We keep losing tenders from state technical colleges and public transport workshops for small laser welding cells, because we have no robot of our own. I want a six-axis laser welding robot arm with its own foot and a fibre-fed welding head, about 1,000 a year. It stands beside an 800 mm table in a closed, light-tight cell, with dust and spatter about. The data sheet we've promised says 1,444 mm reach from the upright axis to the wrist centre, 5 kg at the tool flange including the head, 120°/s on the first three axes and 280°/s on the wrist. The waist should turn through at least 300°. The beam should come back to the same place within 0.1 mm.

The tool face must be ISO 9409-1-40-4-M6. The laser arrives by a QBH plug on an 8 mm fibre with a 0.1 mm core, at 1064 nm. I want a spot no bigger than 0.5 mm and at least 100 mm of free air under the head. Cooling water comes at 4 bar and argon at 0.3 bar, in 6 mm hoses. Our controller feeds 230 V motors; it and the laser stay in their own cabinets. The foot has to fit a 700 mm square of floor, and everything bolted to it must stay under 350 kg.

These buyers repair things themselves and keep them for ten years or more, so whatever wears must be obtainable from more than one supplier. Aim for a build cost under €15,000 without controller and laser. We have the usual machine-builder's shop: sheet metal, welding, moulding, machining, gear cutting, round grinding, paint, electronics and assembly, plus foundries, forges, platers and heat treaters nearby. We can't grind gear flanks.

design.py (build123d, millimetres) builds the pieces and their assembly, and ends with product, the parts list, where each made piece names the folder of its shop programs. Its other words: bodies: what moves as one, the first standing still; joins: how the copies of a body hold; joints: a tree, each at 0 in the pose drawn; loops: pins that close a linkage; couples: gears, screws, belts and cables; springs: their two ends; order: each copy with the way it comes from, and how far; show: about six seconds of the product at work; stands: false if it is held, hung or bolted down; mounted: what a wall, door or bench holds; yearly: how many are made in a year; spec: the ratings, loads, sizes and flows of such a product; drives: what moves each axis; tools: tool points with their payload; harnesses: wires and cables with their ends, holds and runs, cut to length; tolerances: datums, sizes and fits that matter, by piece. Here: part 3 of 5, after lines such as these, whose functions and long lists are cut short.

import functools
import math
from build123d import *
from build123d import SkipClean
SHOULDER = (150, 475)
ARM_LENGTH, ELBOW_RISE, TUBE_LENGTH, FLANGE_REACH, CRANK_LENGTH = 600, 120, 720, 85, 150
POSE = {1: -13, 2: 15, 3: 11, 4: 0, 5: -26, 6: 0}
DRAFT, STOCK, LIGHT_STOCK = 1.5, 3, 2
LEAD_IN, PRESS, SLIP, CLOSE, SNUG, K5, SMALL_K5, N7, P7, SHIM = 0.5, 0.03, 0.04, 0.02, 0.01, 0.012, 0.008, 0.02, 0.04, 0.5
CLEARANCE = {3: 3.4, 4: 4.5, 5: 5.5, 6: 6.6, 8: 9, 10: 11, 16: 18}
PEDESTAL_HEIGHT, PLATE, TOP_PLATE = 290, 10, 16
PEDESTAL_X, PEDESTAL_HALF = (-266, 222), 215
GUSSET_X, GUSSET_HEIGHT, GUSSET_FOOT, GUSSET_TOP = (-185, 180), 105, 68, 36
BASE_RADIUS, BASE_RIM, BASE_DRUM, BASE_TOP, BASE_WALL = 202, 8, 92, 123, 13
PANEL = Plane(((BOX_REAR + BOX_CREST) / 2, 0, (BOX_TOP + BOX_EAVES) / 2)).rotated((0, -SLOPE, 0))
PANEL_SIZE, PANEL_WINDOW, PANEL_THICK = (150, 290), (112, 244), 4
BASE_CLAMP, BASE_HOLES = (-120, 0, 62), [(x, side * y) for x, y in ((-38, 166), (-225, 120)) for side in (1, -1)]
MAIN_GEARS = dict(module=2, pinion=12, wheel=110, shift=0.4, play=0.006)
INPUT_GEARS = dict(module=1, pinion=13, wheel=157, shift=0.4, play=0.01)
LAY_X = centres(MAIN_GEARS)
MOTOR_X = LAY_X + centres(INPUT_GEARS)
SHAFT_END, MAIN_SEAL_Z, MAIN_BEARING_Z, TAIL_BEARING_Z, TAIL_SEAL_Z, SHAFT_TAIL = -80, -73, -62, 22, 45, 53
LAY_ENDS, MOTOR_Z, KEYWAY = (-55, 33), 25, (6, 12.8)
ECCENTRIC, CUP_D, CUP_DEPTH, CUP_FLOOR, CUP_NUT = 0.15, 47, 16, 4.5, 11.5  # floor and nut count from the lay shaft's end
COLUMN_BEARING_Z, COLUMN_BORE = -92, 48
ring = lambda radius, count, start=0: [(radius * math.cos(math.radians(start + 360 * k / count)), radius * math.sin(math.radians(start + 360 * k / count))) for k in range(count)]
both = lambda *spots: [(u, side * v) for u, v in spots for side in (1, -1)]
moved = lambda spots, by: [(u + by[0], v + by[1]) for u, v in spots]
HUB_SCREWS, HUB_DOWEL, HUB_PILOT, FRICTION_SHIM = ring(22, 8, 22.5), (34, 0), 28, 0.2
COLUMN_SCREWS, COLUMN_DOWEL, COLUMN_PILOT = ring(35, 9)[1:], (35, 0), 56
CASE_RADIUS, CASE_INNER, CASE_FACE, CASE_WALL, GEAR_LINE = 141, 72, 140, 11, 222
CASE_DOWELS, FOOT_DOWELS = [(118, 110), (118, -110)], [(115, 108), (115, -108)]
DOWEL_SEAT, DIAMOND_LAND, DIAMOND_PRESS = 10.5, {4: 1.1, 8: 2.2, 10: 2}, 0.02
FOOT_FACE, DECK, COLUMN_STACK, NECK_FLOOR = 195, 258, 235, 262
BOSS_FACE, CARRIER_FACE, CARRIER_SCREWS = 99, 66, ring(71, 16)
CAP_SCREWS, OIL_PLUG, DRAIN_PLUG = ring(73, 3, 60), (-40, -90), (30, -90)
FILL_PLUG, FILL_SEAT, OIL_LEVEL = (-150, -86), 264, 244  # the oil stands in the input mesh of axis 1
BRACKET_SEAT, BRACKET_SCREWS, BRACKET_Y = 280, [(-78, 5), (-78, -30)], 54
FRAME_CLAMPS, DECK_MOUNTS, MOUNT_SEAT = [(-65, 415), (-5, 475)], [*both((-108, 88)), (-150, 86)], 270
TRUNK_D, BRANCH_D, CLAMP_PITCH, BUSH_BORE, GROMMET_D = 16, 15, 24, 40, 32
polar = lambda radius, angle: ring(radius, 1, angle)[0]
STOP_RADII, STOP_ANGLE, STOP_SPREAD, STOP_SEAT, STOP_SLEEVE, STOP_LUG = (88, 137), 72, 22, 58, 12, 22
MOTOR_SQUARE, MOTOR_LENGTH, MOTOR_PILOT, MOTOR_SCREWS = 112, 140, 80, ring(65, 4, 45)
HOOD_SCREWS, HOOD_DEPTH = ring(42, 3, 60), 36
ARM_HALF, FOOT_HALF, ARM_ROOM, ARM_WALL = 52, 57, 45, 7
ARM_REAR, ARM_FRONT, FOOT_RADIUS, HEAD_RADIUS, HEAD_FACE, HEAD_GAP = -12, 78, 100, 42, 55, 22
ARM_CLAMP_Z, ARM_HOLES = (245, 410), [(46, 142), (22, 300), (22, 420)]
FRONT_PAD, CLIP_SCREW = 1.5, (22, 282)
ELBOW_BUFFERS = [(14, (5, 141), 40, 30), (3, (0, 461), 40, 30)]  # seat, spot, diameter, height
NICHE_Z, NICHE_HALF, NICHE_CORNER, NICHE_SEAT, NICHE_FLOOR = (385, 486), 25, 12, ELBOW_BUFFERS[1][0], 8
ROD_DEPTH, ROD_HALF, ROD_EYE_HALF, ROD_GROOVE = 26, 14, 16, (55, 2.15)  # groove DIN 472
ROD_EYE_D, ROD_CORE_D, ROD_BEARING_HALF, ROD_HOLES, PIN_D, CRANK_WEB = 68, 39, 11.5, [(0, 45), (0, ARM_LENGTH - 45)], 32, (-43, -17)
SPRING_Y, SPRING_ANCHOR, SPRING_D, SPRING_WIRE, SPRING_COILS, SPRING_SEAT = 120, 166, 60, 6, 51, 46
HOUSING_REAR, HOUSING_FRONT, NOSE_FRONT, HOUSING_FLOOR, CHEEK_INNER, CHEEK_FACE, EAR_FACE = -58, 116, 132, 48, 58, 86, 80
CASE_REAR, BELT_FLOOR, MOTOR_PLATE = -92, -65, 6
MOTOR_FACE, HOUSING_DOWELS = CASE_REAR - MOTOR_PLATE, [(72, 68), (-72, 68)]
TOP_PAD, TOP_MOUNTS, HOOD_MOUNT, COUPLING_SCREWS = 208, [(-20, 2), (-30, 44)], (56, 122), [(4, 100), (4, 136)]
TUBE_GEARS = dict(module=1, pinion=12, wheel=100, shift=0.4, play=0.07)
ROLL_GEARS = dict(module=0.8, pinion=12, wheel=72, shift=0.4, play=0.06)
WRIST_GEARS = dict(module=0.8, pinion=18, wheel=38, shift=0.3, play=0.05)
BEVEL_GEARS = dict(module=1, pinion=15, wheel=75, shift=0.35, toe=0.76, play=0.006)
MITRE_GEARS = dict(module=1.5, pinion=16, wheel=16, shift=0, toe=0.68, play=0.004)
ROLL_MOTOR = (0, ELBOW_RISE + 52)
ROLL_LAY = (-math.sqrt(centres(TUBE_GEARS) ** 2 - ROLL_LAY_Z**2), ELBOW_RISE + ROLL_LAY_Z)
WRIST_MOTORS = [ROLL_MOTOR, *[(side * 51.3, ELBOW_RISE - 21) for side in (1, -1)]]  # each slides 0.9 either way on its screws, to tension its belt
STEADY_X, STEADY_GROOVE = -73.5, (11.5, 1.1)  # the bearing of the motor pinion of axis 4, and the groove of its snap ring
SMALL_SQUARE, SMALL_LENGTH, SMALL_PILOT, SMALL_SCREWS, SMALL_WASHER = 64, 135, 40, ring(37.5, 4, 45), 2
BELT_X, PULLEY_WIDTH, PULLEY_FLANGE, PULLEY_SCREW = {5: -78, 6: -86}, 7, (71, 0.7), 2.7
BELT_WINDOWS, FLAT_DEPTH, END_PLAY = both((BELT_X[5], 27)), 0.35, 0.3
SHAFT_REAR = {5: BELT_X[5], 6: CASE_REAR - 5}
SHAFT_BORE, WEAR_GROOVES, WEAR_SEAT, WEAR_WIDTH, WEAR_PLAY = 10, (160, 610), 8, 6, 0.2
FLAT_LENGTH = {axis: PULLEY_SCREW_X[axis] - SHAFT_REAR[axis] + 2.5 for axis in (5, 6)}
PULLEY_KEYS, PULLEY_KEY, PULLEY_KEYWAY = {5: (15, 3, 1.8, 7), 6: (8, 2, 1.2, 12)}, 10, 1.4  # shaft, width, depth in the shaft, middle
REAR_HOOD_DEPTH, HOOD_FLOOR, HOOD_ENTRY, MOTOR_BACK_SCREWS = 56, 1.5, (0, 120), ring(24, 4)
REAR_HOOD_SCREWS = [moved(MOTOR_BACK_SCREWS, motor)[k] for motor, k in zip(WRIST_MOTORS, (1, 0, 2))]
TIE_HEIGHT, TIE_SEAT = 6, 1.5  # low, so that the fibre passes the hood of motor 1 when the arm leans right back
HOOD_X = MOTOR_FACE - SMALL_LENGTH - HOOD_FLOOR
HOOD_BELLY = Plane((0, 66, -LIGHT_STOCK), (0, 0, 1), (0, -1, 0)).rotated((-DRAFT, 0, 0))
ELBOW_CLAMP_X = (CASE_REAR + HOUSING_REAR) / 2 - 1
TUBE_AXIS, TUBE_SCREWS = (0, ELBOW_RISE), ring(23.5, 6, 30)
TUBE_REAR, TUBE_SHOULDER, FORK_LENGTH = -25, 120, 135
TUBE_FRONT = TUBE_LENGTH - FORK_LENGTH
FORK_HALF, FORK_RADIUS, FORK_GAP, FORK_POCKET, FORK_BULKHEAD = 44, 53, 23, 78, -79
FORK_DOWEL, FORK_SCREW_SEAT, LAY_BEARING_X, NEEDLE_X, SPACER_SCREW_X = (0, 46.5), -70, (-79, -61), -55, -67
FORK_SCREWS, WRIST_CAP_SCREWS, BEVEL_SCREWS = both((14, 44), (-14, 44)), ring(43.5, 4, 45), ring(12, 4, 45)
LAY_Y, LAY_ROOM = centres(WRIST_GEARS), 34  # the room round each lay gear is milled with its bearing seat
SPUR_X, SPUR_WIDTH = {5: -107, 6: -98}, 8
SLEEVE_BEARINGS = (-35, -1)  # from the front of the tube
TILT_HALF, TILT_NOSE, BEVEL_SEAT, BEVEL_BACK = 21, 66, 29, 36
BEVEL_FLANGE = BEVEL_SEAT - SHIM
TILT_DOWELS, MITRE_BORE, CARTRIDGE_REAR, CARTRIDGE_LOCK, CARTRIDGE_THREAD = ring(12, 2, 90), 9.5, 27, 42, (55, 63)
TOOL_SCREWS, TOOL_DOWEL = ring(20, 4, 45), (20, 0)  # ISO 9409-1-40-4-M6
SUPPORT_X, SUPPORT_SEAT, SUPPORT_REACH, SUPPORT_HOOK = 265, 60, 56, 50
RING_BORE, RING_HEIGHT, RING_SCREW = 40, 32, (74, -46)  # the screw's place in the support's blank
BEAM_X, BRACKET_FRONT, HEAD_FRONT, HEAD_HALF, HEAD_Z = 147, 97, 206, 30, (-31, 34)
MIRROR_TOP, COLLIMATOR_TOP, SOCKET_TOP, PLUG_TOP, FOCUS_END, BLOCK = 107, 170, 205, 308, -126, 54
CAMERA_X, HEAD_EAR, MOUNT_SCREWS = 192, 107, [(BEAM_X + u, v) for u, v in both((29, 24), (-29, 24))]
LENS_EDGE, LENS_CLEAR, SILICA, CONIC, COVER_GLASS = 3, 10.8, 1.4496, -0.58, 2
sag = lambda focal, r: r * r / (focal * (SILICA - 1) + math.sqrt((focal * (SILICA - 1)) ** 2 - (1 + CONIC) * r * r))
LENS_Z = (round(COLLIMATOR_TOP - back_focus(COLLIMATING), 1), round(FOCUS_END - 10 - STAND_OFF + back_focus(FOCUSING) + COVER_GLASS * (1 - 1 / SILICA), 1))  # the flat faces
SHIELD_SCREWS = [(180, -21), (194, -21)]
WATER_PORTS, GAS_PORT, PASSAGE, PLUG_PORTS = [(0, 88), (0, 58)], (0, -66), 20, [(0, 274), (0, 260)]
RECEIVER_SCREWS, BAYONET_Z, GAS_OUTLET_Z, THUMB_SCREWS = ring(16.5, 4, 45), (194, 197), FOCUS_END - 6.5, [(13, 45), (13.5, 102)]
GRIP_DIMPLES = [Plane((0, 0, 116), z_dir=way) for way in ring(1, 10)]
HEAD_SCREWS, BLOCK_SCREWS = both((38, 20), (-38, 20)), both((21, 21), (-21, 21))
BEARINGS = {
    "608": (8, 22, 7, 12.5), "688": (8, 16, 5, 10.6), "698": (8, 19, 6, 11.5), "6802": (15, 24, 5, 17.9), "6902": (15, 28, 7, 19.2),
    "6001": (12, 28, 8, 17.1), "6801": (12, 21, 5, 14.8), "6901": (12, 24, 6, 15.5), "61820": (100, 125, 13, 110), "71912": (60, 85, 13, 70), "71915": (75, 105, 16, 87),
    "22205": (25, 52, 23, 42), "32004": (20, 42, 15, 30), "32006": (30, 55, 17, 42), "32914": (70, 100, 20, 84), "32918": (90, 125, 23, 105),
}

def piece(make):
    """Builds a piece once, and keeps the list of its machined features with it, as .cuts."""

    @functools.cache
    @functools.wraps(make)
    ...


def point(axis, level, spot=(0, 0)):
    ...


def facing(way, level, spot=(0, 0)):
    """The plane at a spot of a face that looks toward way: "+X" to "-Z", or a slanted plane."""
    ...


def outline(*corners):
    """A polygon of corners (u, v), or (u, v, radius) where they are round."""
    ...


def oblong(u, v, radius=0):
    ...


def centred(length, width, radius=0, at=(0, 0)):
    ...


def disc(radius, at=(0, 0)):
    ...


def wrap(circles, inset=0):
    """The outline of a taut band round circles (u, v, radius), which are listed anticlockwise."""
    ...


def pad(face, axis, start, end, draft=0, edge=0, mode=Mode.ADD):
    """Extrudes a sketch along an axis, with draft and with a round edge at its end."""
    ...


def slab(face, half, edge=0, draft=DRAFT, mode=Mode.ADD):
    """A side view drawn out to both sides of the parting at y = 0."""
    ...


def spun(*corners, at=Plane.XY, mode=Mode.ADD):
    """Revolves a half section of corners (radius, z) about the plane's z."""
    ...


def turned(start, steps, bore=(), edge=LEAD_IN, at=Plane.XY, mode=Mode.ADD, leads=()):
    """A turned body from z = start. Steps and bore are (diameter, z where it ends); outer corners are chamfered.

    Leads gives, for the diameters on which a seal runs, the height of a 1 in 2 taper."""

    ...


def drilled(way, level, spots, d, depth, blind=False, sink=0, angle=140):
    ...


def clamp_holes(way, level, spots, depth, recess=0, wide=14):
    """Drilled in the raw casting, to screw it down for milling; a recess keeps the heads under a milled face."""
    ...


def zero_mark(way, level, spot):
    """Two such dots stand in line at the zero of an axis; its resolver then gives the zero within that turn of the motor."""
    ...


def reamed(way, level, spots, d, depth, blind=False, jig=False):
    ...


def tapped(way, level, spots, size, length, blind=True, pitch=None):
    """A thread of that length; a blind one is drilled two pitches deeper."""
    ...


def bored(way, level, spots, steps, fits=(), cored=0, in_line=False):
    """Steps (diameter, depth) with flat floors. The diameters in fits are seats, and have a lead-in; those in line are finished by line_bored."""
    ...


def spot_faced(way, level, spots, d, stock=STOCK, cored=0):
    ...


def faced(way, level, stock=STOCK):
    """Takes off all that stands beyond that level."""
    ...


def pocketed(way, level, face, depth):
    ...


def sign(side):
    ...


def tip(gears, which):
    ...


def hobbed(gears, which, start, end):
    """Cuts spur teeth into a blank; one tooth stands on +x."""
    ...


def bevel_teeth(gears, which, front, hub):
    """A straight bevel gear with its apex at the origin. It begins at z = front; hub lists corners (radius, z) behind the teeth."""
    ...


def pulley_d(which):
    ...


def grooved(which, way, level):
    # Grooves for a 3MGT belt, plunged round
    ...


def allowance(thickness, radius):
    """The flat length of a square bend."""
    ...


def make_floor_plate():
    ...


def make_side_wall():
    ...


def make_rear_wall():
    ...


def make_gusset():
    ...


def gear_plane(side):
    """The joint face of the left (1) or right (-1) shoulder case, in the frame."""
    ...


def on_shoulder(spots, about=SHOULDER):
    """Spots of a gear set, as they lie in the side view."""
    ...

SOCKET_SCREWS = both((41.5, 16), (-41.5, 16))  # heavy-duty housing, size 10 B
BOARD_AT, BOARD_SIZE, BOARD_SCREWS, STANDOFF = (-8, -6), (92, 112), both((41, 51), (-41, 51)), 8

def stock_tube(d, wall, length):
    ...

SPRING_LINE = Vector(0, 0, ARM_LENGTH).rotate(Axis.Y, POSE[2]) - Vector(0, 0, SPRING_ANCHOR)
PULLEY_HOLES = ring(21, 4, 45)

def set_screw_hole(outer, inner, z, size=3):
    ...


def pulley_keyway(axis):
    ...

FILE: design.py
@piece
def make_outer_pulley():
    """A belt runs between the flange of its large pulley and the hub of its small one."""
    with BuildPart() as pulley:
        turned(END_PLAY - 6, [(17.6, -5.2), (24, -PULLEY_FLANGE[1]), (PULLEY_FLANGE[0], 0), (pulley_d("wheel"), PULLEY_WIDTH)], [(15, PULLEY_WIDTH)], 0.3)
        grooved("wheel", "+Z", PULLEY_WIDTH)
        set_screw_hole(24, 15, -PULLEY_SCREW)
        pulley_keyway(5)
    return pulley.part


@piece
def make_inner_pulley():
    front = PULLEY_WIDTH + PULLEY_FLANGE[1]
    with BuildPart() as pulley:
        turned(END_PLAY - 6, [(10.6, -5.2), (24, 0), (pulley_d("wheel"), PULLEY_WIDTH), (PULLEY_FLANGE[0], front)], [(8, front)], 0.3)
        clamp_holes("-Z", 0, PULLEY_HOLES, front)
        grooved("wheel", "-Z", 0)
        set_screw_hole(24, 8, -PULLEY_SCREW)
        pulley_keyway(6)
    return pulley.part


def pulley_seat(axis):
    """The key's seat, and opposite it a flat for the set screw."""
    d, width, depth, middle = PULLEY_KEYS[axis]
    pocketed("-X", -d / 2 - 0.5, centred(width, PULLEY_KEY, width / 2 - 0.05, (0, middle)), depth + 0.5)
    pad(oblong(((d - CLOSE) / 2 - FLAT_DEPTH, d), (-d, d)), "Z", 0, FLAT_LENGTH[axis], mode=Mode.SUBTRACT)


@piece
def make_outer_shaft():
    """The shaft plate's two bearings locate it; its rear end slides in bearing and pulley."""
    shoulder, length = TUBE_FRONT + SLEEVE_BEARINGS[0] - SHAFT_REAR[5], TUBE_LENGTH - 123 - SHAFT_REAR[5]
    with BuildPart() as shaft:
        turned(0, [(15 - CLOSE, 22), (16, shoulder), (15 + SMALL_K5, length)], [(SHAFT_BORE, length)])
        pulley_seat(5)
    return shaft.part


@piece
def make_inner_shaft():
    length = TUBE_LENGTH + FORK_BULKHEAD + 5 - SHAFT_REAR[6]
    grooves = [step for z in WEAR_GROOVES for step in ((9, z), (WEAR_SEAT, z + WEAR_WIDTH + WEAR_PLAY))]
    with BuildPart() as shaft:
        turned(0, [(8 - CLOSE, 22), *grooves, (9, length - 52), (8 + SMALL_K5, length)])
        pulley_seat(6)
    return shaft.part


@piece
def make_wear_ring():
    with BuildPart() as band:
        turned(0, [(SHAFT_BORE - WEAR_PLAY, WEAR_WIDTH)], [(WEAR_SEAT, WEAR_WIDTH)], 0.15)
        pad(oblong((0, SHAFT_BORE), (-0.5, 0.5)), "Z", 0, WEAR_WIDTH, mode=Mode.SUBTRACT)
    return band.part


@piece
def make_shaft_plate():
    """Centres the fork on the tube, and carries the outer shaft in two bearings."""
    rear, front = SLEEVE_BEARINGS
    with BuildPart() as plate:
        turned(rear, [(34, -4), (80 - SNUG, 4)], [(24, rear + 5), (20, front), (24, 4)])
    return plate.part

@piece
def make_outer_pinion():
    teeth = (SPUR_X[5], SPUR_X[5] + SPUR_WIDTH)
    with BuildPart() as pinion:
        turned(4 - FORK_LENGTH, [(17.6, 4.6 - FORK_LENGTH), (22, teeth[0] - 9), (12.5, teeth[0]), (tip(WRIST_GEARS, "pinion"), teeth[1])], [(15 - N7, -123), (SHAFT_BORE, teeth[1])], 0.3)
        hobbed(WRIST_GEARS, "pinion", *teeth)
    return pinion.part


@piece
def make_inner_pinion():
    teeth = (SPUR_X[6], SPUR_X[6] + SPUR_WIDTH)
    with BuildPart() as pinion:
        turned(teeth[0], [(tip(WRIST_GEARS, "pinion"), teeth[1]), (12.5, FORK_BULKHEAD - 0.6), (10.4, FORK_BULKHEAD)], [(8 - K5, FORK_BULKHEAD)], 0.3)
        hobbed(WRIST_GEARS, "pinion", *teeth)
    return pinion.part


@piece
def make_lay_shaft(axis):
    teeth = (SPUR_X[axis], SPUR_X[axis] + SPUR_WIDTH)
    with BuildPart() as shaft:
        turned(teeth[0], [(tip(WRIST_GEARS, "wheel"), teeth[1]), (15, FORK_BULKHEAD), (12 + SMALL_K5, NEEDLE_X - 0.2), (8 + SMALL_K5, -41)], edge=0.3)
        hobbed(WRIST_GEARS, "wheel", *teeth)
    return shaft.part


def make_long_lay_shaft():
    return make_lay_shaft(5)


def make_short_lay_shaft():
    return make_lay_shaft(6)


@piece
def make_lay_spacer():
    with BuildPart() as spacer:
        turned(LAY_BEARING_X[0] + 6, [(24 - SLIP, LAY_BEARING_X[1])], [(19, LAY_BEARING_X[1])], 0.3)
    return spacer.part


@functools.cache
def tilt_housing_casting():
    with BuildPart() as housing:
        slab(disc(21.8), TILT_HALF + LIGHT_STOCK)
        spun((0, 0), (TILT_HALF - 0.2, 0), (TILT_HALF - 0.2, 80), (0, 80), at=facing("+X", 0))
        slab(oblong((-40, TILT_NOSE + STOCK), (-40, 40)), 40, mode=Mode.INTERSECT)
    return housing.part


@piece
def make_tilt_housing():
    with BuildPart() as housing:
        add(tilt_housing_casting())
        for side in (1, -1):
            faced(sign(side) + "Y", side * TILT_HALF, LIGHT_STOCK)
        bored("+Y", TILT_HALF, [(0, 0)], [(16, 7), (14.2, 12)], fits=[16])
        bored("-Y", -TILT_HALF, [(0, 0)], [(28, 7), (26.8, 15)], fits=[28])
        reamed("+Y", TILT_HALF, TILT_DOWELS, 4, 6, blind=True)
        tapped("+Y", TILT_HALF, BEVEL_SCREWS, 4, 6.5)
        faced("+X", TILT_NOSE, STOCK)
        bored("+X", TILT_NOSE, [(0, 0)], [(33, TILT_NOSE - CARTRIDGE_REAR + 1), (30, TILT_NOSE + 6)], fits=[33])
        tapped("+X", TILT_NOSE, [(0, 0)], 35, TILT_NOSE - CARTRIDGE_THREAD[0] + 1, pitch=1.5)
        tapped("-Z", -TILT_HALF, [(CARTRIDGE_LOCK, 0)], 4, 5, blind=False)
        for way in ("+Y", "+Z"):
            zero_mark(way, TILT_HALF + 0.5, (TILT_NOSE - 8, 0))
    return housing.part


@piece
def make_trunnion():
    with BuildPart() as trunnion:
        turned(TILT_HALF - 2, [(16 - SLIP, TILT_HALF), (32, BEVEL_FLANGE), (8 + SMALL_K5, FORK_HALF - 0.5)], edge=0.3, leads={32: 0.8})
        bored("-Z", TILT_HALF - 2, [(0, 0)], [(13, 1)])
        drilled("-Z", TILT_HALF, BEVEL_SCREWS, CLEARANCE[4], BEVEL_FLANGE - TILT_HALF)
        reamed("-Z", TILT_HALF, TILT_DOWELS, 4, BEVEL_FLANGE - TILT_HALF)
    return trunnion.part


@piece
def make_cross_shaft():
    with BuildPart() as shaft:
        turned(2 - TILT_HALF, [(8, 9), (MITRE_BORE + PRESS, TILT_HALF), (18, TILT_HALF + 1), (32, BEVEL_FLANGE), (8 + SMALL_K5, FORK_HALF - 0.5)], edge=0.3, leads={32: 0.8})
        tapped("+Z", BEVEL_FLANGE, BEVEL_SCREWS, 4, BEVEL_FLANGE - TILT_HALF - 1, blind=False)
        reamed("+Z", BEVEL_FLANGE, TILT_DOWELS, 4, BEVEL_FLANGE - TILT_HALF - 1)
    return shaft.part


@piece
def make_bevel_shim():
    """Its thickness is chosen to bring a bevel wheel into mesh."""
    with BuildPart() as shim:
        with BuildSketch():
            Circle(16)
            Circle(4.3, mode=Mode.SUBTRACT)
            with Locations(BEVEL_SCREWS + TILT_DOWELS):
                Circle(CLEARANCE[4] / 2, mode=Mode.SUBTRACT)
        extrude(amount=SHIM)
    return shim.part


@piece
def make_wrist_cap():
    with BuildPart() as cap:
        turned(FORK_HALF - 7, [(FORK_POCKET - SLIP, FORK_HALF), (97, FORK_HALF + 3), (76, FORK_HALF + 5)], [(22, FORK_HALF), (17, FORK_HALF + 5)])
        drilled("+Z", FORK_HALF + 3, WRIST_CAP_SCREWS, CLEARANCE[3], 3, sink=6.8)
        zero_mark("+Z", FORK_HALF + 3.5, (44, 0))
    return cap.part


@piece
def make_cartridge():
    """Screws into the tilt housing by M35 x 1.5, up to the shim that sets the mitre gears; a set screw locks it."""
    steps = [(33 - CLOSE, CARTRIDGE_THREAD[0]), (35, CARTRIDGE_THREAD[1]), (33, TILT_NOSE + SHIM), (42, 73)]
    with BuildPart() as cartridge:
        turned(CARTRIDGE_REAR, steps, [(28, CARTRIDGE_REAR + 7), (24, 61), (28, 73)])
        for side in (1, -1):  # for a hook spanner
            drilled(sign(side) + "Y", side * 21, [(0, 69.8)], 3, 3, blind=True, angle=118)
    return cartridge.part


@piece
def make_tool_flange():
    """Its face is that of ISO 9409-1-40-4-M6; a locknut runs on M15 x 1."""
    with BuildPart() as flange:
        turned(9, [(MITRE_BORE + PRESS, TILT_HALF), (15, 68), (20, 75), (50, FLANGE_REACH)])
        bored("+Z", FLANGE_REACH, [(0, 0)], [(25, 5)], fits=[25])
        tapped("+Z", FLANGE_REACH, TOOL_SCREWS, 6, 10, blind=False)
        reamed("+Z", FLANGE_REACH, [TOOL_DOWEL], 6, 10)
        zero_mark("+Y", 25, (0, FLANGE_REACH - 7))
    return flange.part


# ---------------------------------------------------------------- Laser head, about the wrist centre

BRACKET_OUTLINE = ((-46, 46), (-50, 50))


@piece
def make_centring_ring():
    with BuildPart() as spigot:
        turned(FLANGE_REACH - 5, [(25 - SLIP, FLANGE_REACH + 4)], [(16, FLANGE_REACH + 4)])
    return spigot.part


@piece
def make_head_bracket():
    thick = BRACKET_FRONT - FLANGE_REACH
    with BuildPart() as bracket:
        pad(oblong(*BRACKET_OUTLINE), "X", FLANGE_REACH, BRACKET_FRONT)
        bored("-X", FLANGE_REACH, [(0, 0)], [(25, 4)], fits=[25])
        reamed("-X", FLANGE_REACH, [TOOL_DOWEL], 6, thick)
        drilled("-X", FLANGE_REACH, TOOL_SCREWS, CLEARANCE[6], thick)
        spot_faced("+X", BRACKET_FRONT - 7, TOOL_SCREWS, 11, 7)
        tapped("+X", BRACKET_FRONT, HEAD_SCREWS, 5, thick, blind=False)
    return bracket.part


@piece
def make_head_body():
    low, high = HEAD_Z
    with BuildPart() as body:
        pad(oblong(BRACKET_OUTLINE[0], HEAD_Z), "X", BRACKET_FRONT, HEAD_FRONT)
        for side in (1, -1):
            pocketed(sign(side) + "Y", side * 46, oblong((HEAD_EAR, HEAD_FRONT + 12), (low - 12, high + 12), 11), 46 - HEAD_HALF)
        bored("+Y", HEAD_HALF, [(BEAM_X, 0)], [(38, HEAD_HALF + 16)])
        tapped("+Y", HEAD_HALF, MOUNT_SCREWS, 3, 7)
        drilled("+Z", high, [(BEAM_X, 0)], 24, high - low)
        reamed("+Z", high, [(CAMERA_X, 0)], 16, high)
        tapped("+Z", high, moved(BLOCK_SCREWS, (BEAM_X, 0)), 4, 10)
        tapped("-Z", low, moved(BLOCK_SCREWS, (BEAM_X, 0)), 4, 10)
        tapped("-Y", -HEAD_HALF, SHIELD_SCREWS, 4, 10)
        reamed("+X", HEAD_FRONT, [(0, 0)], 18, HEAD_FRONT - BEAM_X - 14)
        drilled("-X", BRACKET_FRONT, HEAD_SCREWS, CLEARANCE[5], HEAD_EAR - BRACKET_FRONT)
    return body.part


@piece
def make_mirror_mount():
    with BuildPart() as mount:
        pad(centred(68, 61, 0, (BEAM_X, 1.5)), "Y", HEAD_HALF, HEAD_HALF + 7)
        drilled("+Y", HEAD_HALF + 7, MOUNT_SCREWS, CLEARANCE[3], 7)
        reamed("+Y", HEAD_HALF + 7, [(BEAM_X, 0)], 8, 7)
    return mount.part


@piece
def make_cooling_block():
    with BuildPart() as block:
        pad(centred(BLOCK, BLOCK), "Z", HEAD_Z[1], MIRROR_TOP)
        drilled("+Z", MIRROR_TOP, [(0, 0)], 24, MIRROR_TOP - HEAD_Z[1])
        tapped("+Z", MIRROR_TOP, [(0, 0)], 32, 12, pitch=1)
        spot_faced("+Z", HEAD_Z[1] + 17, BLOCK_SCREWS, 8, MIRROR_TOP - HEAD_Z[1] - 17)
        drilled("-Z", HEAD_Z[1], BLOCK_SCREWS, CLEARANCE[4], 17)
        drilled("-Z", HEAD_Z[1], [(-PASSAGE, 0)], 7, WATER_PORTS[0][1] + 3 - HEAD_Z[1], blind=True)  # water passage
        tapped("-Z", HEAD_Z[1], [(-PASSAGE, 0)], 8, 13, pitch=1)
        tapped("-X", -BLOCK / 2, WATER_PORTS, 5, 5, blind=False)
    return block.part


@piece
def make_collimator():
    """Screws into the block below by M32 x 1."""
    steps = [(32, MIRROR_TOP - 3), (30.4, MIRROR_TOP), (60, 126), (54, 132), (62, 140), (50, 162), (44, COLLIMATOR_TOP)]
    with BuildPart() as barrel:
        turned(MIRROR_TOP - 10, steps, [(25, LENS_Z[0] + SHIM), (22, COLLIMATOR_TOP)])
        tapped("-Z", MIRROR_TOP - 10, [(0, 0)], 27, 23, pitch=1)  # for the lens ring
        tapped("+Z", COLLIMATOR_TOP, RECEIVER_SCREWS, 3, 8)
        for way in GRIP_DIMPLES:
            drilled(way, 30, [(0, 0)], 8, 1.5, blind=True, angle=118)
    return barrel.part


@piece
def make_focus_housing():
    low = HEAD_Z[0]
    with BuildPart() as housing:
        pad(centred(BLOCK, BLOCK), "Z", FOCUS_END, low)
        bored("+Z", low, [(0, 0)], [(25, low - LENS_Z[1])], fits=[25])
        tapped("+Z", low, [(0, 0)], 27, 26.5, pitch=1)  # for the lens ring
        drilled("+Z", low, BLOCK_SCREWS, CLEARANCE[4], 17)
        drilled("-Z", FOCUS_END, [(0, 0)], 22, LENS_Z[1] - FOCUS_END)
        spot_faced("-Z", low - 17, BLOCK_SCREWS, 8, low - 17 - FOCUS_END)
        tapped("-Z", FOCUS_END, both((0, 21)), 3, 8)
        drilled("-Z", FOCUS_END, [(PASSAGE, 0)], 5.5, GAS_PORT[1] + 1 - FOCUS_END, blind=True)  # shielding gas
        tapped("+X", BLOCK / 2, [GAS_PORT], 5, 5)
        tapped("+Y", BLOCK / 2, [(x, low - 13) for x in (-14, 14)], 4, 5)  # for accessories
    return housing.part


@piece
def make_glass_holder():
    """The argon sweeps across the cover glass, and leaves round the beam toward the weld."""
    with BuildPart() as holder:
        pad(centred(BLOCK, BLOCK), "Z", FOCUS_END - 10, FOCUS_END)
        bored("+Z", FOCUS_END, [(0, 0)], [(30.2, 3.2), (22, 10.5)])
        drilled("+Z", FOCUS_END, both((0, 21)), CLEARANCE[3], 10)
        drilled("+Z", FOCUS_END, [(PASSAGE, 0)], 3, 6.8, blind=True)
        drilled("+X", BLOCK / 2, [(0, GAS_OUTLET_Z)], 3.3, BLOCK / 2 - 10)
        tapped("+X", BLOCK / 2, [(0, GAS_OUTLET_Z)], 4, 4.5, blind=False)
    return holder.part


@piece
def make_camera_tube():
    with BuildPart() as tube:
        turned(HEAD_Z[1] - 14, [(16 + PRESS, HEAD_Z[1]), (26, 52), (22, 96), (27, 108)], [(10, 108)])
        tapped("+Z", 108, [(0, 0)], 12, 9, pitch=0.5)  # S-mount
        for radius, z in THUMB_SCREWS:
            set_screw_hole(2 * radius, 10, z)
    return tube.part


@piece
def make_spatter_shield():
    with BuildPart() as shield:
        with BuildSketch():
            add(outline((150, -93, 2), (209, -99, 2), (201, -12, 2), (170, -12, 2)))
            with Locations(SHIELD_SCREWS):
                Circle(CLEARANCE[4] / 2, mode=Mode.SUBTRACT)
        extrude(amount=1.5)
    return shield.part


# ---------------------------------------------------------------- Bought parts

HEAD_D, KEY = {3: 5.5, 4: 7, 5: 8.5, 6: 10, 8: 13, 10: 16, 12: 18}, {3: 2.5, 4: 3, 5: 4, 6: 5, 8: 6, 10: 8, 12: 10}


def hexagon(flats, start, end, mode=Mode.ADD):
    with BuildSketch() as sketch:
        RegularPolygon(flats / 2, 6, major_radius=False)
    pad(sketch.face(), "Z", start, end, mode=mode)


@piece
def make_cap_screw(d, length):
    with BuildPart() as screw:
        turned(-length, [(d, 0), (HEAD_D[d], d)], edge=d / 12)
        hexagon(KEY[d], 0.45 * d, d, Mode.SUBTRACT)
    return screw.part


@piece
def make_sunk_screw(d, length):
    with BuildPart() as screw:
        spun((0, -length), (d / 2, -length), (d / 2, -0.62 * d), (1.12 * d, 0), (0, 0))
        hexagon(0.62 * d, -0.45 * d, 0, Mode.SUBTRACT)
    return screw.part


@piece
def make_set_screw(d, length):
    with BuildPart() as screw:
        turned(-length, [(d, 0)], edge=d / 8)
        hexagon(d / 2, -0.4 * d, 0, Mode.SUBTRACT)
    return screw.part


@piece
def make_thumb_screw():
    with BuildPart() as screw:
        turned(-7, [(3, 0), (6, 5), (12, 7.5)], edge=0.3)
    return screw.part


@piece
def make_base_bolt():
    with BuildPart() as bolt:
        turned(-60, [(16, 1)])
        hexagon(24, 0, 10)
    return bolt.part


@piece
def make_anchor():
    """What stands above the floor, with nut and washer."""
    with BuildPart() as anchor:
        turned(-PLATE, [(16, 0), (30, 3), (16, 30)])
        hexagon(24, 3, 16)
    return anchor.part


@piece
def make_shoulder_screw():
    with BuildPart() as screw:
        turned(-46, [(10, -30), (12, 0), (18, 9)])
        hexagon(6, 4, 9, Mode.SUBTRACT)
    return screw.part


@piece
def make_screw_plug(d, head):
    with BuildPart() as plug:
        turned(-12, [(d, 0), (head, 4)])
        hexagon(d / 2, -2, 4, Mode.SUBTRACT)
    return plug.part


@piece
def make_dipstick():
    with BuildPart() as plug:
        turned(OIL_LEVEL - FILL_SEAT - 10, [(4, -12), (12, 0), (17, 4)])
        hexagon(6, -2, 4, Mode.SUBTRACT)
    return plug.part


@piece
def make_blanking_plug(d, length):
    with BuildPart() as plug:
        turned(-length, [(d + 0.15, 0)], edge=0.3)
        bored("-Z", -length, [(0, 0)], [(d - 3, length - 1.2)])
    return plug.part


@piece
def make_elbow_buffer(d, height):
    with BuildPart() as buffer:
        turned(-10, [(8, 0), (d, height)], edge=1)
    return buffer.part


@piece
def make_cable_bush():
    """Its round mouth keeps the bundle off the edge of the bore, and lets it twist."""
    with BuildPart() as bush:
        spun((COLUMN_BORE / 2, 0), (COLUMN_BORE / 2, 16), (BUSH_BORE / 2, 16, 3), (BUSH_BORE / 2, 0, 3))
    return bush.part


@piece
def make_dowel(d, length):
    with BuildPart() as dowel:
        turned(0, [(d, length)], edge=d / 10)
    return dowel.part


@piece
def make_diamond_pin(d, length, shank=DOWEL_SEAT, play=CLOSE):
    """Its head is relieved along y, toward the dowel or spigot that centres the piece."""
    land = DIAMOND_LAND[d] / 2
    with BuildPart() as pin:
        turned(0, [(d + DIAMOND_PRESS, shank), (d - play, length)], edge=d / 10)
        for side in (1, -1):
            pad(outline((-d / 2, side * land), (0, side * 0.4 * d), (d / 2, side * land), (d / 2, side * d), (-d / 2, side * d)), "Z", shank, length, mode=Mode.SUBTRACT)
    return pin.part


@piece
def make_washer(bore, outside, thickness):
    return stock_tube(outside, (outside - bore) / 2, thickness)


@piece
def make_key():
    with BuildPart() as key:
        pad(centred(6, 18, 2.95, (0, 6)), "X", 6.5, 12.5)
    return key.part


@piece
def make_pulley_key(axis):
    d, width, depth, middle = PULLEY_KEYS[axis]
    with BuildPart() as key:
        pad(centred(width, PULLEY_KEY, width / 2 - 0.02, (0, middle)), "X", depth - d / 2, depth - d / 2 - width)
    return key.part


@piece
def make_friction_shim():
    with BuildPart() as shim:
        with BuildSketch():
            Circle(41.5)
            Circle(HUB_PILOT / 2 + 0.5, mode=Mode.SUBTRACT)
            with Locations(HUB_SCREWS):
                Circle(CLEARANCE[10] / 2, mode=Mode.SUBTRACT)
            with Locations(HUB_DOWEL):
                Circle(CLEARANCE[8] / 2, mode=Mode.SUBTRACT)
        extrude(amount=FRICTION_SHIM)
    return shim.part


@piece
def make_rod_circlip():
    radius = ROD_GROOVE[0] / 2
    lugs = both(polar(radius - 4, 15))
    with BuildPart() as clip:
        with BuildSketch():
            Circle(radius)
            with Locations((1, 0)):
                Circle(radius - 3.7, mode=Mode.SUBTRACT)
            add(outline((0, 0), *both(polar(40, 13))), mode=Mode.SUBTRACT)
            with Locations(lugs):
                Circle(3)
                Circle(1.25, mode=Mode.SUBTRACT)
        extrude(amount=2)
    return clip.part


@piece
def make_steady_ring():
    with BuildPart() as clip:
        turned(0, [(STEADY_GROOVE[0] + 2.6, 1)], [(STEADY_GROOVE[0], 1)], 0)
        pad(oblong((0, 10), (-0.75, 0.75)), "Z", 0, 1, mode=Mode.SUBTRACT)
    return clip.part


@piece
def make_bearing_ring(name, which):
    """A tapered bearing's cone has its large end at the top, and carries the rollers."""
    bore, outside, width, parting = BEARINGS[name]
    lean = 0.12 * width * name.startswith("3")
    with BuildPart() as race:
        if which == "inner" and lean:
            spun((bore / 2, 0), (parting / 2 - lean, 0), (parting / 2 - lean, 1), (parting / 2 + 1, 1), (parting / 2 + 1 + lean, 0.78 * width), (parting / 2 - 1, width), (bore / 2, width))
        elif lean:
            spun((parting / 2 + 1.03, 0), (outside / 2, 0), (outside / 2, 0.78 * width), (parting / 2 + 1.03 + lean, 0.78 * width), (parting / 2 + 1.03, 1))
        elif name.startswith("2"):
            turned(0, [(outside, width)], [(bore, width)], 0.3)
            with Locations((0, 0, width / 2)):
                Sphere(parting / 2 + 0.03 * (which == "outer"), mode=Mode.INTERSECT if which == "inner" else Mode.SUBTRACT)
        elif which == "inner":
            turned(0, [(parting, width)], [(bore, width)], 0)
        else:
            turned(0, [(outside, width)], [(parting + 0.06, width)], 0.3)
    return race.part


@piece
def make_lip_seal(shaft, outside, width):
    lip, rim = shaft / 2, outside / 2
    with BuildPart() as seal:
        spun((lip + 0.6, 0), (rim, 0), (rim, width), (rim - 1.2, width), (rim - 1.2, 1.2), (lip + 1.8, 1.2), (lip + 1.8, 0.8 * width), (lip, 0.8 * width), (lip, 0.6 * width))
    return seal.part


@piece
def make_o_ring(bore, cord):
    with BuildPart() as seal:
        Torus((bore + cord) / 2, cord / 2)
    return seal.part


# Shaft, magnets, brake disc and resolver
MAIN_ROTOR = [(22, 26), (62, 88), (22, 96), (72, 100), (22, 116), (32, 132)]
SMALL_ROTOR = [(8, -2.5), (12, 20), (30, 80), (12, 90), (40, 93), (12, 106), (20, 118)]
MAIN_SOCKETS, SMALL_SOCKETS, SOCKET_Z, SHAFT_FLAT = [(76, 14), (76, -14)], [(0, 10), (0, -10)], MOTOR_LENGTH - 28, 3.5


def motor_inside(start, rotor):
    """The room in which a rotor runs."""
    shaft = rotor[2][0] if rotor is MAIN_ROTOR else rotor[1][0]
    turned(start, [(shaft + 0.06, rotor[-1][1])], edge=0, mode=Mode.SUBTRACT)
    for (_, low), (d, high) in zip(rotor, rotor[1:]):
        if d > shaft:
            turned(low - 0.1, [(d + 1, high + 0.1)], edge=0, mode=Mode.SUBTRACT)


@piece
def make_main_motor():
    with BuildPart() as motor:
        pad(centred(MOTOR_SQUARE, MOTOR_SQUARE, 10), "Z", 0, 10)
        turned(-3, [(MOTOR_PILOT - SLIP, 5), (100, 106), (106, MOTOR_LENGTH)])
        for start, end in ((10, 24), (25, 90), (91, 105)):
            with BuildSketch(Plane.XY.offset(start)) as shell:
                RegularPolygon(54, 8, major_radius=False, rotation=22.5)
                fillet(shell.vertices(), 14)
            extrude(amount=end - start)
        pad(oblong((40, 94), (-31, 31), 6), "Z", SOCKET_Z, MOTOR_LENGTH - 2)
        turned(0, [(89.8, 1.6)], [(84.2, 1.6)], 0, mode=Mode.SUBTRACT)
        motor_inside(-3, MAIN_ROTOR)
        for d, spot in zip((17, 12), MAIN_SOCKETS):
            turned(0, [(d + 4.4, 10)], [(d, 10)], 0, facing("+Z", SOCKET_Z, spot), Mode.SUBTRACT)
        drilled("+Z", 10, MOTOR_SCREWS, CLEARANCE[8], 10)
        tapped("+Z", MOTOR_LENGTH, HOOD_SCREWS, 4, 10)
    return motor.part


@piece
def make_main_rotor():
    with BuildPart() as rotor:
        turned(-10, MAIN_ROTOR, edge=0)
        drilled("-Z", -10, [(0, 0)], 11, 30)
        drilled("+X", 11, [(0, -6)], 3, 22)
    return rotor.part


@piece
def make_wrist_motor():
    with BuildPart() as motor:
        pad(centred(SMALL_SQUARE, SMALL_SQUARE, 4), "Z", 0, 8.5)
        turned(-2.5, [(SMALL_PILOT - SLIP, 4), (56, SMALL_LENGTH - 4)])
        for start, end in ((8.5, 22), (23, 100), (101, SMALL_LENGTH)):
            with BuildSketch(Plane.XY.offset(start)):
                Rectangle(SMALL_SQUARE, SMALL_SQUARE)
                with GridLocations(SMALL_SQUARE, SMALL_SQUARE, 2, 2):
                    RectangleRounded(23, 23, 6, mode=Mode.SUBTRACT)
            extrude(amount=end - start)
        for side in (1, -1):  # seats of the rating plate
            pad(oblong((-9, 9), (36, 76), 2), "X", side * 33, side * 31, mode=Mode.SUBTRACT)
        motor_inside(-2.5, SMALL_ROTOR)
        for size, spot in zip(((14.4, 10.2), (13.5, 7.5)), SMALL_SOCKETS):
            pad(centred(*size, 0, spot), "Z", SMALL_LENGTH, SMALL_LENGTH - 10, mode=Mode.SUBTRACT)
        drilled("+Z", 8.5, SMALL_SCREWS, 5.8, 8.5)
        tapped("+Z", SMALL_LENGTH, MOTOR_BACK_SCREWS, 4, 10)
    return motor.part


@piece
def make_wrist_rotor():
    with BuildPart() as rotor:
        turned(-26, SMALL_ROTOR, edge=0)
        pad(oblong((SHAFT_FLAT, 5), (-4, 4)), "Z", -26, -6, mode=Mode.SUBTRACT)
    return rotor.part


@piece
def make_belt():
    wheels = [(0, 0, pulley_d("wheel") / 2), (math.dist(TUBE_AXIS, WRIST_MOTORS[1]), 0, pulley_d("pinion") / 2)]
    with BuildPart() as belt:
        pad(wrap(wheels, -1.3), "Z", 0.5, 6.5)
        pad(wrap(wheels), "Z", 0.5, 6.5, mode=Mode.SUBTRACT)
    return belt.part


@piece
def make_bevel_pinion():
    end = -NEEDLE_X
    with BuildPart() as pinion:
        bevel_teeth(BEVEL_GEARS, "pinion", None, [(6, 39.5), (7, 40.5), (7, end - 0.6), (6.8, end)])
        drilled("+Z", end, [(0, 0)], 8 - N7, 15)
    return pinion.part


@piece
def make_bevel_wheel():
    front, back = BEVEL_SEAT - LAY_Y, BEVEL_BACK - LAY_Y
    with BuildPart() as wheel:
        bevel_teeth(BEVEL_GEARS, "wheel", front, [(36.5, back), (6, back), (6, back + 1 - SHIM)])
        drilled("+Z", back + 1, [(0, 0)], 8 + SMALL_K5, 8)
        drilled("+Z", back, BEVEL_SCREWS, CLEARANCE[4], 7, sink=9)
        drilled("+Z", back, TILT_DOWELS, 4, 7)
    return wheel.part


@piece
def make_mitre_gear():
    with BuildPart() as gear:
        bevel_teeth(MITRE_GEARS, "pinion", None, [(9, 13.7), (9, TILT_HALF - 7), (7.5, TILT_HALF - 7), (7.5, TILT_HALF)])
        drilled("+Z", TILT_HALF, [(0, 0)], MITRE_BORE, 13)
    return gear.part


@piece
def make_locknut(d, outside, width):
    with BuildPart() as nut:
        turned(-width, [(outside, -1), (outside - 6, 0)], [(d, 0)], 0.3)
        with Locations((0, 0, -width / 2)), PolarLocations(outside / 2, 4):
            Box(4, 4, width, mode=Mode.SUBTRACT)
    return nut.part


@piece
def make_grease_plug():
    with BuildPart() as plug:
        turned(-4, [(17.08, 0), (30, 1.5)])
        drilled("+Z", 1.5, [(0, 0)], 9, 3)
    return plug.part


def clamp_height(bore):
    return bore / 2 + 10


def clamp_top(bore):
    return clamp_height(bore) + bore / 2 + 5


def closing_screws(bore):
    return [(side * 10, side * (bore / 2 + 6)) for side in (1, -1)]


@piece
def make_cable_clamp(bore, half):
    """The "foot", which lies on z = 0, or the "cap"; the bundle runs along x."""
    top, parting = clamp_top(bore), clamp_height(bore)
    with BuildPart() as clamp:
        pad(centred(CLAMP_PITCH + 10, bore + 22, 3), "Z", 0, top)
        spun((0, -18), (bore / 2 + 2, -18), (bore / 2, -12), (bore / 2, 12), (bore / 2 + 2, 18), (0, 18), at=facing("+X", 0, (0, parting)), mode=Mode.SUBTRACT)
        drilled("+Z", top, both((0, bore / 2 + 6)), CLEARANCE[5], top)
        drilled("-Z", 0, ring(CLAMP_PITCH / 2, 2), 5, 8)
        bored("+Z", top, closing_screws(bore), [(6, top - parting - 5), (CLEARANCE[3], top - parting), (3, top - parting + 8)])
        split(bisect_by=Plane.XY.offset(parting), keep=Keep.TOP if half == "cap" else Keep.BOTTOM)
    return clamp.part


@piece
def make_grommet():
    with BuildPart() as grommet:
        turned(-6, [(GROMMET_D + 4, -4), (GROMMET_D, 0), (GROMMET_D + 6, 4)], [(BRANCH_D, 4)])
    return grommet.part


@piece
def make_power_socket():
    with BuildPart() as socket:
        pad(centred(93, 43, 4), "Z", 0, 4)
        pad(centred(73, 43, 4), "Z", 4, 28)
        pad(centred(64, 34, 2), "Z", -10, 0)
        pad(centred(66, 36, 2), "Z", 16, 28, mode=Mode.SUBTRACT)
        drilled("+Z", 4, SOCKET_SCREWS, CLEARANCE[4], 4)
    return socket.part


@piece
def make_signal_socket():
    with BuildPart() as socket:
        turned(-12, [(16, 0), (12, 16)])
        hexagon(19, 0, 4)
        drilled("+Z", 16, [(0, 0)], 9, 9)
    return socket.part


@piece
def make_brake_button():
    """The button lies sunk in its guard."""
    with BuildPart() as button:
        turned(-26, [(14, -12), (16, 0), (22, 9)])
        turned(2, [(17, 9)], [(13, 5), (0, 9)], 0, mode=Mode.SUBTRACT)
    return button.part


@piece
def make_socket_nut():
    with BuildPart() as nut:
        hexagon(20, 0, 3)
        drilled("+Z", 3, [(0, 0)], 16, 3)
    return nut.part


@piece
def make_standoff():
    with BuildPart() as standoff:
        turned(-PANEL_THICK, [(3, 1)], edge=0.3)
        hexagon(5.5, 0, STANDOFF)
        drilled("+Z", STANDOFF, [(0, 0)], 3, 6)
    return standoff.part


@piece
def make_battery():
    with BuildPart() as battery:
        pad(oblong((-12, 12), (0, 18), 3), "Y", -26, 26)
        for side in (1, -1):  # ribs beside the strap
            pad(oblong((-9, 9), (16, 19.5)), "Y", side * 8.3, side * 11)
    return battery.part


@piece
def make_lens(focal):
    rim, face = 12.48, [(LENS_CLEAR * k / 12, LENS_EDGE + sag(focal, LENS_CLEAR) - sag(focal, LENS_CLEAR * k / 12)) for k in range(13)]
    slope = (sag(focal, LENS_CLEAR + 0.01) - sag(focal, LENS_CLEAR - 0.01)) / 0.02
    with BuildPart() as lens:
        with BuildSketch(Plane.XZ):
            with BuildLine():
                Spline(face, tangents=[(1, 0), Vector(1, -slope).normalized()])
                Polyline(face[-1], (rim, LENS_EDGE), (rim, 0), (0, 0), face[0])
            make_face()
        revolve(axis=Axis.Z)
    return lens.part


@piece
def make_lens_ring():
    with BuildPart() as keeper:
        turned(0, [(24.8, 3), (27, 8)], [(22, 8)], 0.3)
        pad(centred(28, 1.5), "Z", 7, 8, mode=Mode.SUBTRACT)
    return keeper.part


@piece
def make_cover_glass():
    return stock_tube(30, 0, COVER_GLASS)


@piece
def make_beam_splitter():
    """A dichroic plate on a hub, with an M8 stem."""
    with BuildPart() as splitter:
        turned(-14, [(36, 0), (8, 16)])
        pad(centred(34, 3), "Z", -44, -14)
    return splitter.part


@piece
def make_mirror_knob():
    with BuildPart() as knob:
        turned(0, [(16, 4), (24, 10)], [(8, 10)])
    return knob.part


@piece
def make_rod_mirror():
    depth = HEAD_FRONT - CAMERA_X
    with BuildPart() as rod:
        turned(-depth - 9, [(18 + PRESS, 0), (22, 2)], edge=0)
        split(bisect_by=Plane((0, 0, -depth), z_dir=(0, -1, 1)), keep=Keep.TOP)
    return rod.part


@piece
def make_camera():
    with BuildPart() as camera:
        turned(-8, [(12, 1)])
        pad(centred(24, 24, 3), "Z", 0, 36, 0, 1)
    return camera.part


@piece
def make_fibre_socket():
    """A QBH receiver. A quarter turn locks the plug's lugs in its bayonet, and closes the laser's safety loop, which runs in the fibre's jacket."""
    with BuildPart() as socket:
        turned(COLLIMATOR_TOP - 4, [(22 - SLIP, COLLIMATOR_TOP), (40, COLLIMATOR_TOP + 14), (26, SOCKET_TOP)], [(15.5 + CLOSE, BAYONET_Z[0]), (21, BAYONET_Z[1]), (15.5 + CLOSE, SOCKET_TOP)])
        pad(centred(20, 4.4), "Z", BAYONET_Z[1], SOCKET_TOP, mode=Mode.SUBTRACT)
        drilled("+Z", COLLIMATOR_TOP + 14, RECEIVER_SCREWS, CLEARANCE[3], 14)
        for way in ring(1, 8, 22.5):
            drilled(Plane((0, 0, COLLIMATOR_TOP + 8), z_dir=way), 20, [(0, 0)], 4, 2)
    return socket.part


@piece
def make_fibre_plug():
    with BuildPart() as plug:
        pad(centred(4, 19.5), "Z", BAYONET_Z[0] + 0.2, BAYONET_Z[1])
        turned(COLLIMATOR_TOP, [(15.5, SOCKET_TOP), (22, SOCKET_TOP + 20), (19, PLUG_TOP - 26), (20, PLUG_TOP)])
        for port in PLUG_PORTS:
            turned(0, [(10, 20)], at=facing("-X", 0, port))
    return plug.part


@piece
def make_hose_fitting():
    with BuildPart() as fitting:
        turned(-3.5, [(5, 0), (9.6, 13), (10.6, 15)])
        hexagon(10, 0, 5)
        drilled("+Z", 15, [(0, 0)], 2.5, 18.5)
    return fitting.part


@piece
def make_tie_mount():
    """A saddle for a cable tie; the line runs along x."""
    with BuildPart() as mount:
        pad(centred(22, 16, 3), "Z", 0, TIE_HEIGHT)
        pad(centred(5, 1.3, 0, (0, 4.2)), "Y", -8, 8, mode=Mode.SUBTRACT)
        spun((0, 0), (2.7, 0), (2.7, 0.6), (5.6, 3.5), (5.7, TIE_HEIGHT), (0, TIE_HEIGHT), mode=Mode.SUBTRACT)
    return mount.part


@piece
def make_guide_ring():
    """It opens to take the fibre and the conduit, which run along x."""
    with BuildPart() as guide:
        with Locations((0, 0, RING_HEIGHT)):
            Torus(RING_BORE / 2 + 4, 4, rotation=(0, 90, 0))
        pad(centred(10, 14, 2), "Z", 0, 9)
        drilled("-Z", 0, [(0, 0)], 5, 7)
    return guide.part


@piece
def make_media_coupling():
    with BuildPart() as coupling:
        pad(centred(36, 50, 4), "Z", 0, 6)
        pad(centred(36, 24, 3), "Z", 6, 30, 0, 2)
        turned(-28, [(20, 28)], at=facing("+X", 0, (0, 18)))
        drilled("+Z", 6, both((0, 18)), CLEARANCE[5], 6)
    return coupling.part


# ---------------------------------------------------------------- Where the links stand


def on(frame, way, level=0, spot=(0, 0)):
    return frame * facing(way, level, spot).location


def at_each(frame, way, level, spots):
    return [on(frame, way, level, spot) for spot in spots]


def spot_of(frame, *place):
    return (frame * Pos(*place)).position


def toward(frame, way):
    return Plane(on(frame, way)).z_dir


def meshed(driver, driver_teeth, place, teeth, contact=None):
    """Turns a gear about its axis until a gap meets the driver's tooth."""
    a, b = Plane(driver), Plane(place)
    contact = contact or (a.origin + b.origin) / 2
    angle = lambda plane: math.degrees(math.atan2(plane.to_local_coords(contact).Y, plane.to_local_coords(contact).X))
    sense = math.copysign(1, a.z_dir.cross(contact - a.origin).dot(b.z_dir.cross(contact - b.origin)))
    return place * Rot(0, 0, (angle(b) - (sense * angle(a) * driver_teeth + 180) / teeth) % (360 / teeth))


def pinion_of(gears, wheel, place):
    return meshed(wheel, gears["wheel"], place, gears["pinion"])


def bevel_pinion_of(gears, wheel, place):
    contact = wheel.position + Plane(wheel).z_dir * gears["pinion"] + Plane(place).z_dir * gears["wheel"]
    return meshed(wheel, gears["wheel"], place, gears["pinion"], contact)


FLIP, SIDES = Rot(180, 0, 0), [(1, "+Y"), (-1, "-Y")]
FLOOR = Rot(0, 0, -90)
STAND = FLOOR * Pos(0, 0, PEDESTAL_HEIGHT)
FRAME = STAND * Rot(0, 0, POSE[1])
AXIS_2 = FRAME * Pos(point("Y", 0, SHOULDER))

LOWER = AXIS_2 * Rot(0, POSE[2], 0)
CRANK = LOWER * Rot(0, POSE[3], 0)
ROD = CRANK * Pos(-CRANK_LENGTH, 0, 0) * Rot(0, -POSE[3], 0)
ELBOW = LOWER * Pos(0, 0, ARM_LENGTH)
UPPER = ELBOW * Rot(0, POSE[3], 0)
TUBE = UPPER * Pos(0, 0, ELBOW_RISE) * Rot(POSE[4], 0, 0)
WRIST = TUBE * Pos(TUBE_LENGTH, 0, 0)
TILT = WRIST * Rot(0, POSE[5], 0)
HEAD = TILT * Rot(POSE[6], 0, 0)
BEAM = HEAD * Pos(BEAM_X, 0, 0)

BACK = STAND * PANEL.location
BOARD = BACK * Pos(*BOARD_AT, -STANDOFF) * FLIP
UNDER = FRAME * Pos(0, 0, FOOT_FACE) * Rot(0, 180, 0)
STACKS = [FRAME * Pos(0, 0, COLUMN_STACK) * Rot(0, 0, 180), FRAME * gear_plane(1).location, FRAME * gear_plane(-1).location]
WHEELS = [STAND * Pos(0, 0, COLUMN_STACK), on(LOWER, "+Y", CASE_FACE), on(CRANK, "-Y", -CASE_FACE)]
LAYS = [pinion_of(MAIN_GEARS, wheel, stack * Pos(LAY_X, 0, 0)) for wheel, stack in zip(WHEELS, STACKS)]
ROTORS = [pinion_of(INPUT_GEARS, lay, stack * Pos(MOTOR_X, 0, 0)) for lay, stack in zip(LAYS, STACKS)]
# The sockets of motor 1 look to the left, clear of the upper arm when it leans right back
MOTORS = [stack * Pos(MOTOR_X, 0, MOTOR_Z) * Rot(0, 0, turn) for stack, turn in zip(STACKS, (-90, 0, 0))]
BRACKET = FRAME * Plane(point("Y", BRACKET_Y + 3, FRAME_CLAMPS[0]), (0, 0, -1), (0, -1, 0)).location

SPRING_LEAN = math.degrees(math.atan2(SPRING_LINE.X, SPRING_LINE.Z))
SPRING_FEET = [AXIS_2 * Pos(0, side * SPRING_Y, SPRING_ANCHOR) * Rot(0, SPRING_LEAN, 0) * Rot(0, 0, 90 + 90 * side) for side, _ in SIDES]
SPRING_HEADS = [foot * Pos(0, 0, SPRING_LINE.length) * FLIP for foot in SPRING_FEET]
ROD_EYES = [ROD * Plane((0, 0, 0), (0, 0, 1), (0, 1, 0)).location, ROD * Plane((0, 0, ARM_LENGTH), (0, 0, -1), (0, 1, 0)).location]

ROLL = on(TUBE, "+X")
ROLL_SHAFT = pinion_of(TUBE_GEARS, ROLL, on(UPPER, "+X", 0, ROLL_LAY))
ROLL_PINION = pinion_of(ROLL_GEARS, ROLL_SHAFT, on(UPPER, "+X", 0, ROLL_MOTOR))
SMALL_MOTORS = at_each(UPPER, "-X", MOTOR_FACE, WRIST_MOTORS)
MOTOR_PULLEYS = [on(UPPER, "+X", BELT_X[axis], WRIST_MOTORS[axis - 4]) for axis in (5, 6)]
OUTER_PULLEY, INNER_PULLEY = on(TUBE, "-X", BELT_X[5] + PULLEY_WIDTH) * Rot(0, 0, 90), on(TUBE, "+X", BELT_X[6]) * Rot(0, 0, -90)
DRIVE_SHAFTS = {axis: ROLL * Pos(0, 0, rear) * Rot(0, 0, -90) for axis, rear in SHAFT_REAR.items()}
BELTS = [on(UPPER, "+X", BELT_X[axis], TUBE_AXIS) * Rot(0, 0, math.degrees(math.atan2(z - ELBOW_RISE, y))) for axis, (y, z) in zip((5, 6), WRIST_MOTORS[1:])]
REAR_HOOD = on(UPPER, "-X", HOOD_X) * Rot(0, 0, 180)

SPINDLE, CROSS = on(HEAD, "+X"), on(TILT, "-Y")
MITRES = [bevel_pinion_of(MITRE_GEARS, CROSS, SPINDLE), CROSS]
BEVEL_WHEELS = [on(TILT, way, side * LAY_Y) for side, way in SIDES]
BEVEL_PINIONS = [bevel_pinion_of(BEVEL_GEARS, wheel, on(WRIST, "-X", 0, (side * LAY_Y, 0))) for wheel, (side, _) in zip(BEVEL_WHEELS, SIDES)]
LAY_SHAFTS = at_each(WRIST, "+X", 0, [(LAY_Y, 0), (-LAY_Y, 0)])
SHAFT_PINIONS = [pinion_of(WRIST_GEARS, lay, on(WRIST, "+X")) for lay in LAY_SHAFTS]

# Bearings
MAIN_BEARINGS = [stack * Pos(0, 0, z) for stack, z in zip(STACKS, (COLUMN_BEARING_Z, MAIN_BEARING_Z, MAIN_BEARING_Z))]
TAIL_BEARINGS = [stack * Pos(0, 0, TAIL_BEARING_Z + 20) * FLIP for stack in STACKS]
LAY_BEARINGS = [lay * Pos(0, 0, z) * way for lay in LAYS for z, way in zip(LAY_ENDS, (Pos(), FLIP))]
CUPS = [stack * Pos(LAY_X, hand * ECCENTRIC, z) * Rot(0, 0, -90 * hand) * way for stack, hand in zip(STACKS, (1, -1, 1)) for z, way in zip(LAY_ENDS, (FLIP, Pos()))]
CARRIER = on(AXIS_2, "+Y", -CARRIER_FACE)
ROD_BEARINGS = [eye * Pos(0, 0, -ROD_BEARING_HALF) for eye in ROD_EYES]
ELBOW_BEARINGS = [on(ELBOW, way, side * (CHEEK_FACE - 3)) * FLIP for side, way in SIDES]
SPRING_BEARINGS = [on(eye, "+Y", -4) for eye in SPRING_FEET + SPRING_HEADS]
ROLL_BEARINGS = [ROLL_SHAFT * Pos(0, 0, x) for x in (TUBE_REAR + 1, HOUSING_REAR - 6)]
OUTER_BEARINGS = [ROLL * Pos(0, 0, x) for x in (BELT_FLOOR, *(TUBE_FRONT + x for x in SLEEVE_BEARINGS))]
INNER_BEARINGS = [ROLL * Pos(0, 0, x) for x in (CASE_REAR - 5, TUBE_LENGTH + FORK_BULKHEAD)]
FORK_BEARINGS = [lay * Pos(0, 0, x) for lay in LAY_SHAFTS for x in LAY_BEARING_X]
TILT_BEARINGS = [on(WRIST, way, side * (FORK_HALF - 7)) for side, way in SIDES]
CROSS_BEARINGS = [on(TILT, "+Y", TILT_HALF - 7), on(TILT, "-Y", 7 - TILT_HALF)]
FLANGE_BEARINGS = [SPINDLE * Pos(0, 0, x) for x in (CARTRIDGE_REAR, 61)]

# Clamps and fasteners
TRUNK_CLAMPS = [on(STAND, "-Z", BASE_CLAMP[2], BASE_CLAMP[:2]), on(FRAME, "-Y", BRACKET_Y, FRAME_CLAMPS[0]) * Rot(0, 0, 90)]
BRANCH_CLAMPS = [
    on(FRAME, "-Y", BRACKET_Y, FRAME_CLAMPS[1]),
    on(LOWER, "-X", ARM_FRONT - ARM_WALL, (0, ARM_CLAMP_Z[0])) * Rot(0, 0, 90),
    on(LOWER, "+X", NICHE_SEAT + NICHE_FLOOR, (0, ARM_CLAMP_Z[1])) * Rot(0, 0, 90),
    on(UPPER, "-Z", HOUSING_FLOOR, (ELBOW_CLAMP_X, 0)),
]
TIE_MOUNTS = [
    on(UPPER, "-X", HOOD_X - REAR_HOOD_DEPTH + TIE_SEAT, HOOD_MOUNT) * Rot(0, 0, 90),
    on(REAR_HOOD, HOOD_BELLY, 0, (18, 0)),
    *[place * Rot(0, 0, turn) for place, turn in zip(at_each(FRAME, "+Z", MOUNT_SEAT, DECK_MOUNTS), (90, 90, 0))],
]
SUPPORT_BEND = allowance(2, 3) / 2
RING_FOOT = on(TUBE, "+Y", SUPPORT_REACH - SUPPORT_BEND + 5, (SUPPORT_X - RING_SCREW[1], SUPPORT_SEAT - 3 - RING_SCREW[0] + SUPPORT_REACH + SUPPORT_BEND))
COUPLING = on(UPPER, "-Y", -CHEEK_FACE, COUPLING_SCREWS[0]) * Pos(0, 18, 0)
OIL_PLUGS = [on(UNDER, "+Z", 36, DRAIN_PLUG), *[on(FRAME, way, side * (CASE_FACE + 44), on_shoulder([OIL_PLUG])[0]) for side, way in SIDES]]
ARM_STOPS = [on(LOWER * Rot(0, -STOP_ANGLE, 0), way, side * STOP_SEAT) for side, way in SIDES]
ROD_STOPS = [on(LOWER, "-X", seat, spot) for seat, spot, _, _ in ELBOW_BUFFERS]
FITTINGS = [*at_each(BEAM, "-X", -BLOCK / 2, WATER_PORTS), on(BEAM, "+X", BLOCK / 2, GAS_PORT)]
CLAMP_BOLTS = [(TRUNK_CLAMPS[1], 3), (BRANCH_CLAMPS[0], 3), (BRANCH_CLAMPS[1], ARM_WALL + FRONT_PAD), (BRANCH_CLAMPS[2], NICHE_FLOOR)]
SMALL_MOTOR_SEATS = [place for motor in SMALL_MOTORS for place in at_each(motor, "+Z", 8.5, SMALL_SCREWS)]
REAR_HOOD_SEATS = at_each(REAR_HOOD, "+Z", REAR_HOOD_DEPTH - 4, REAR_HOOD_SCREWS)
SMALL_SET_SCREWS = [on(pulley, "+X", SHAFT_FLAT + 5, (0, -3)) for pulley in MOTOR_PULLEYS]
PULLEY_SCREWS = [on(pulley, "+X", (shaft - CLOSE) / 2 - FLAT_DEPTH + 5, (0, -PULLEY_SCREW)) for pulley, shaft in ((OUTER_PULLEY, 15), (INNER_PULLEY, 8))]
SET_SCREWS = [on(ROLL_PINION, "+X", SHAFT_FLAT + 4, (0, -82)), on(BEAM, "+X", BLOCK / 2, (0, GAS_OUTLET_Z))]
COVER_DOWELS, DIAMOND_PINS = zip(*[at_each(face, "+Z", -DOWEL_SEAT, spots) for face, spots in zip((UNDER, *STACKS[1:]), (FOOT_DOWELS, CASE_DOWELS, CASE_DOWELS))])
DOWELS = [
    WHEELS[0] * Pos(*COLUMN_DOWEL, BASE_TOP - COLUMN_STACK - 10),
    *[wheel * Pos(*HUB_DOWEL, SHAFT_END - DOWEL_SEAT) for wheel in WHEELS[1:]],
    *COVER_DOWELS,
]

if __name__ == "__main__":
    assembly = Compound(children=[
        FLOOR * make_floor_plate(),  # Floor plate-1
        *[on(FLOOR, "-Y", y, (0, PLATE)) * make_side_wall() for y in (PEDESTAL_HALF, PLATE - PEDESTAL_HALF)],  # Side wall
        on(FLOOR, "+X", PEDESTAL_X[0], (0, PLATE)) * make_rear_wall(),  # Rear wall-1
        *[on(FLOOR * Pos(x, side * PEDESTAL_HALF, PLATE) * Rot(0, 0, 90 - 90 * side), "+X", -PLATE / 2) * make_gusset() for side, _ in SIDES for x in GUSSET_X],  # Gusset
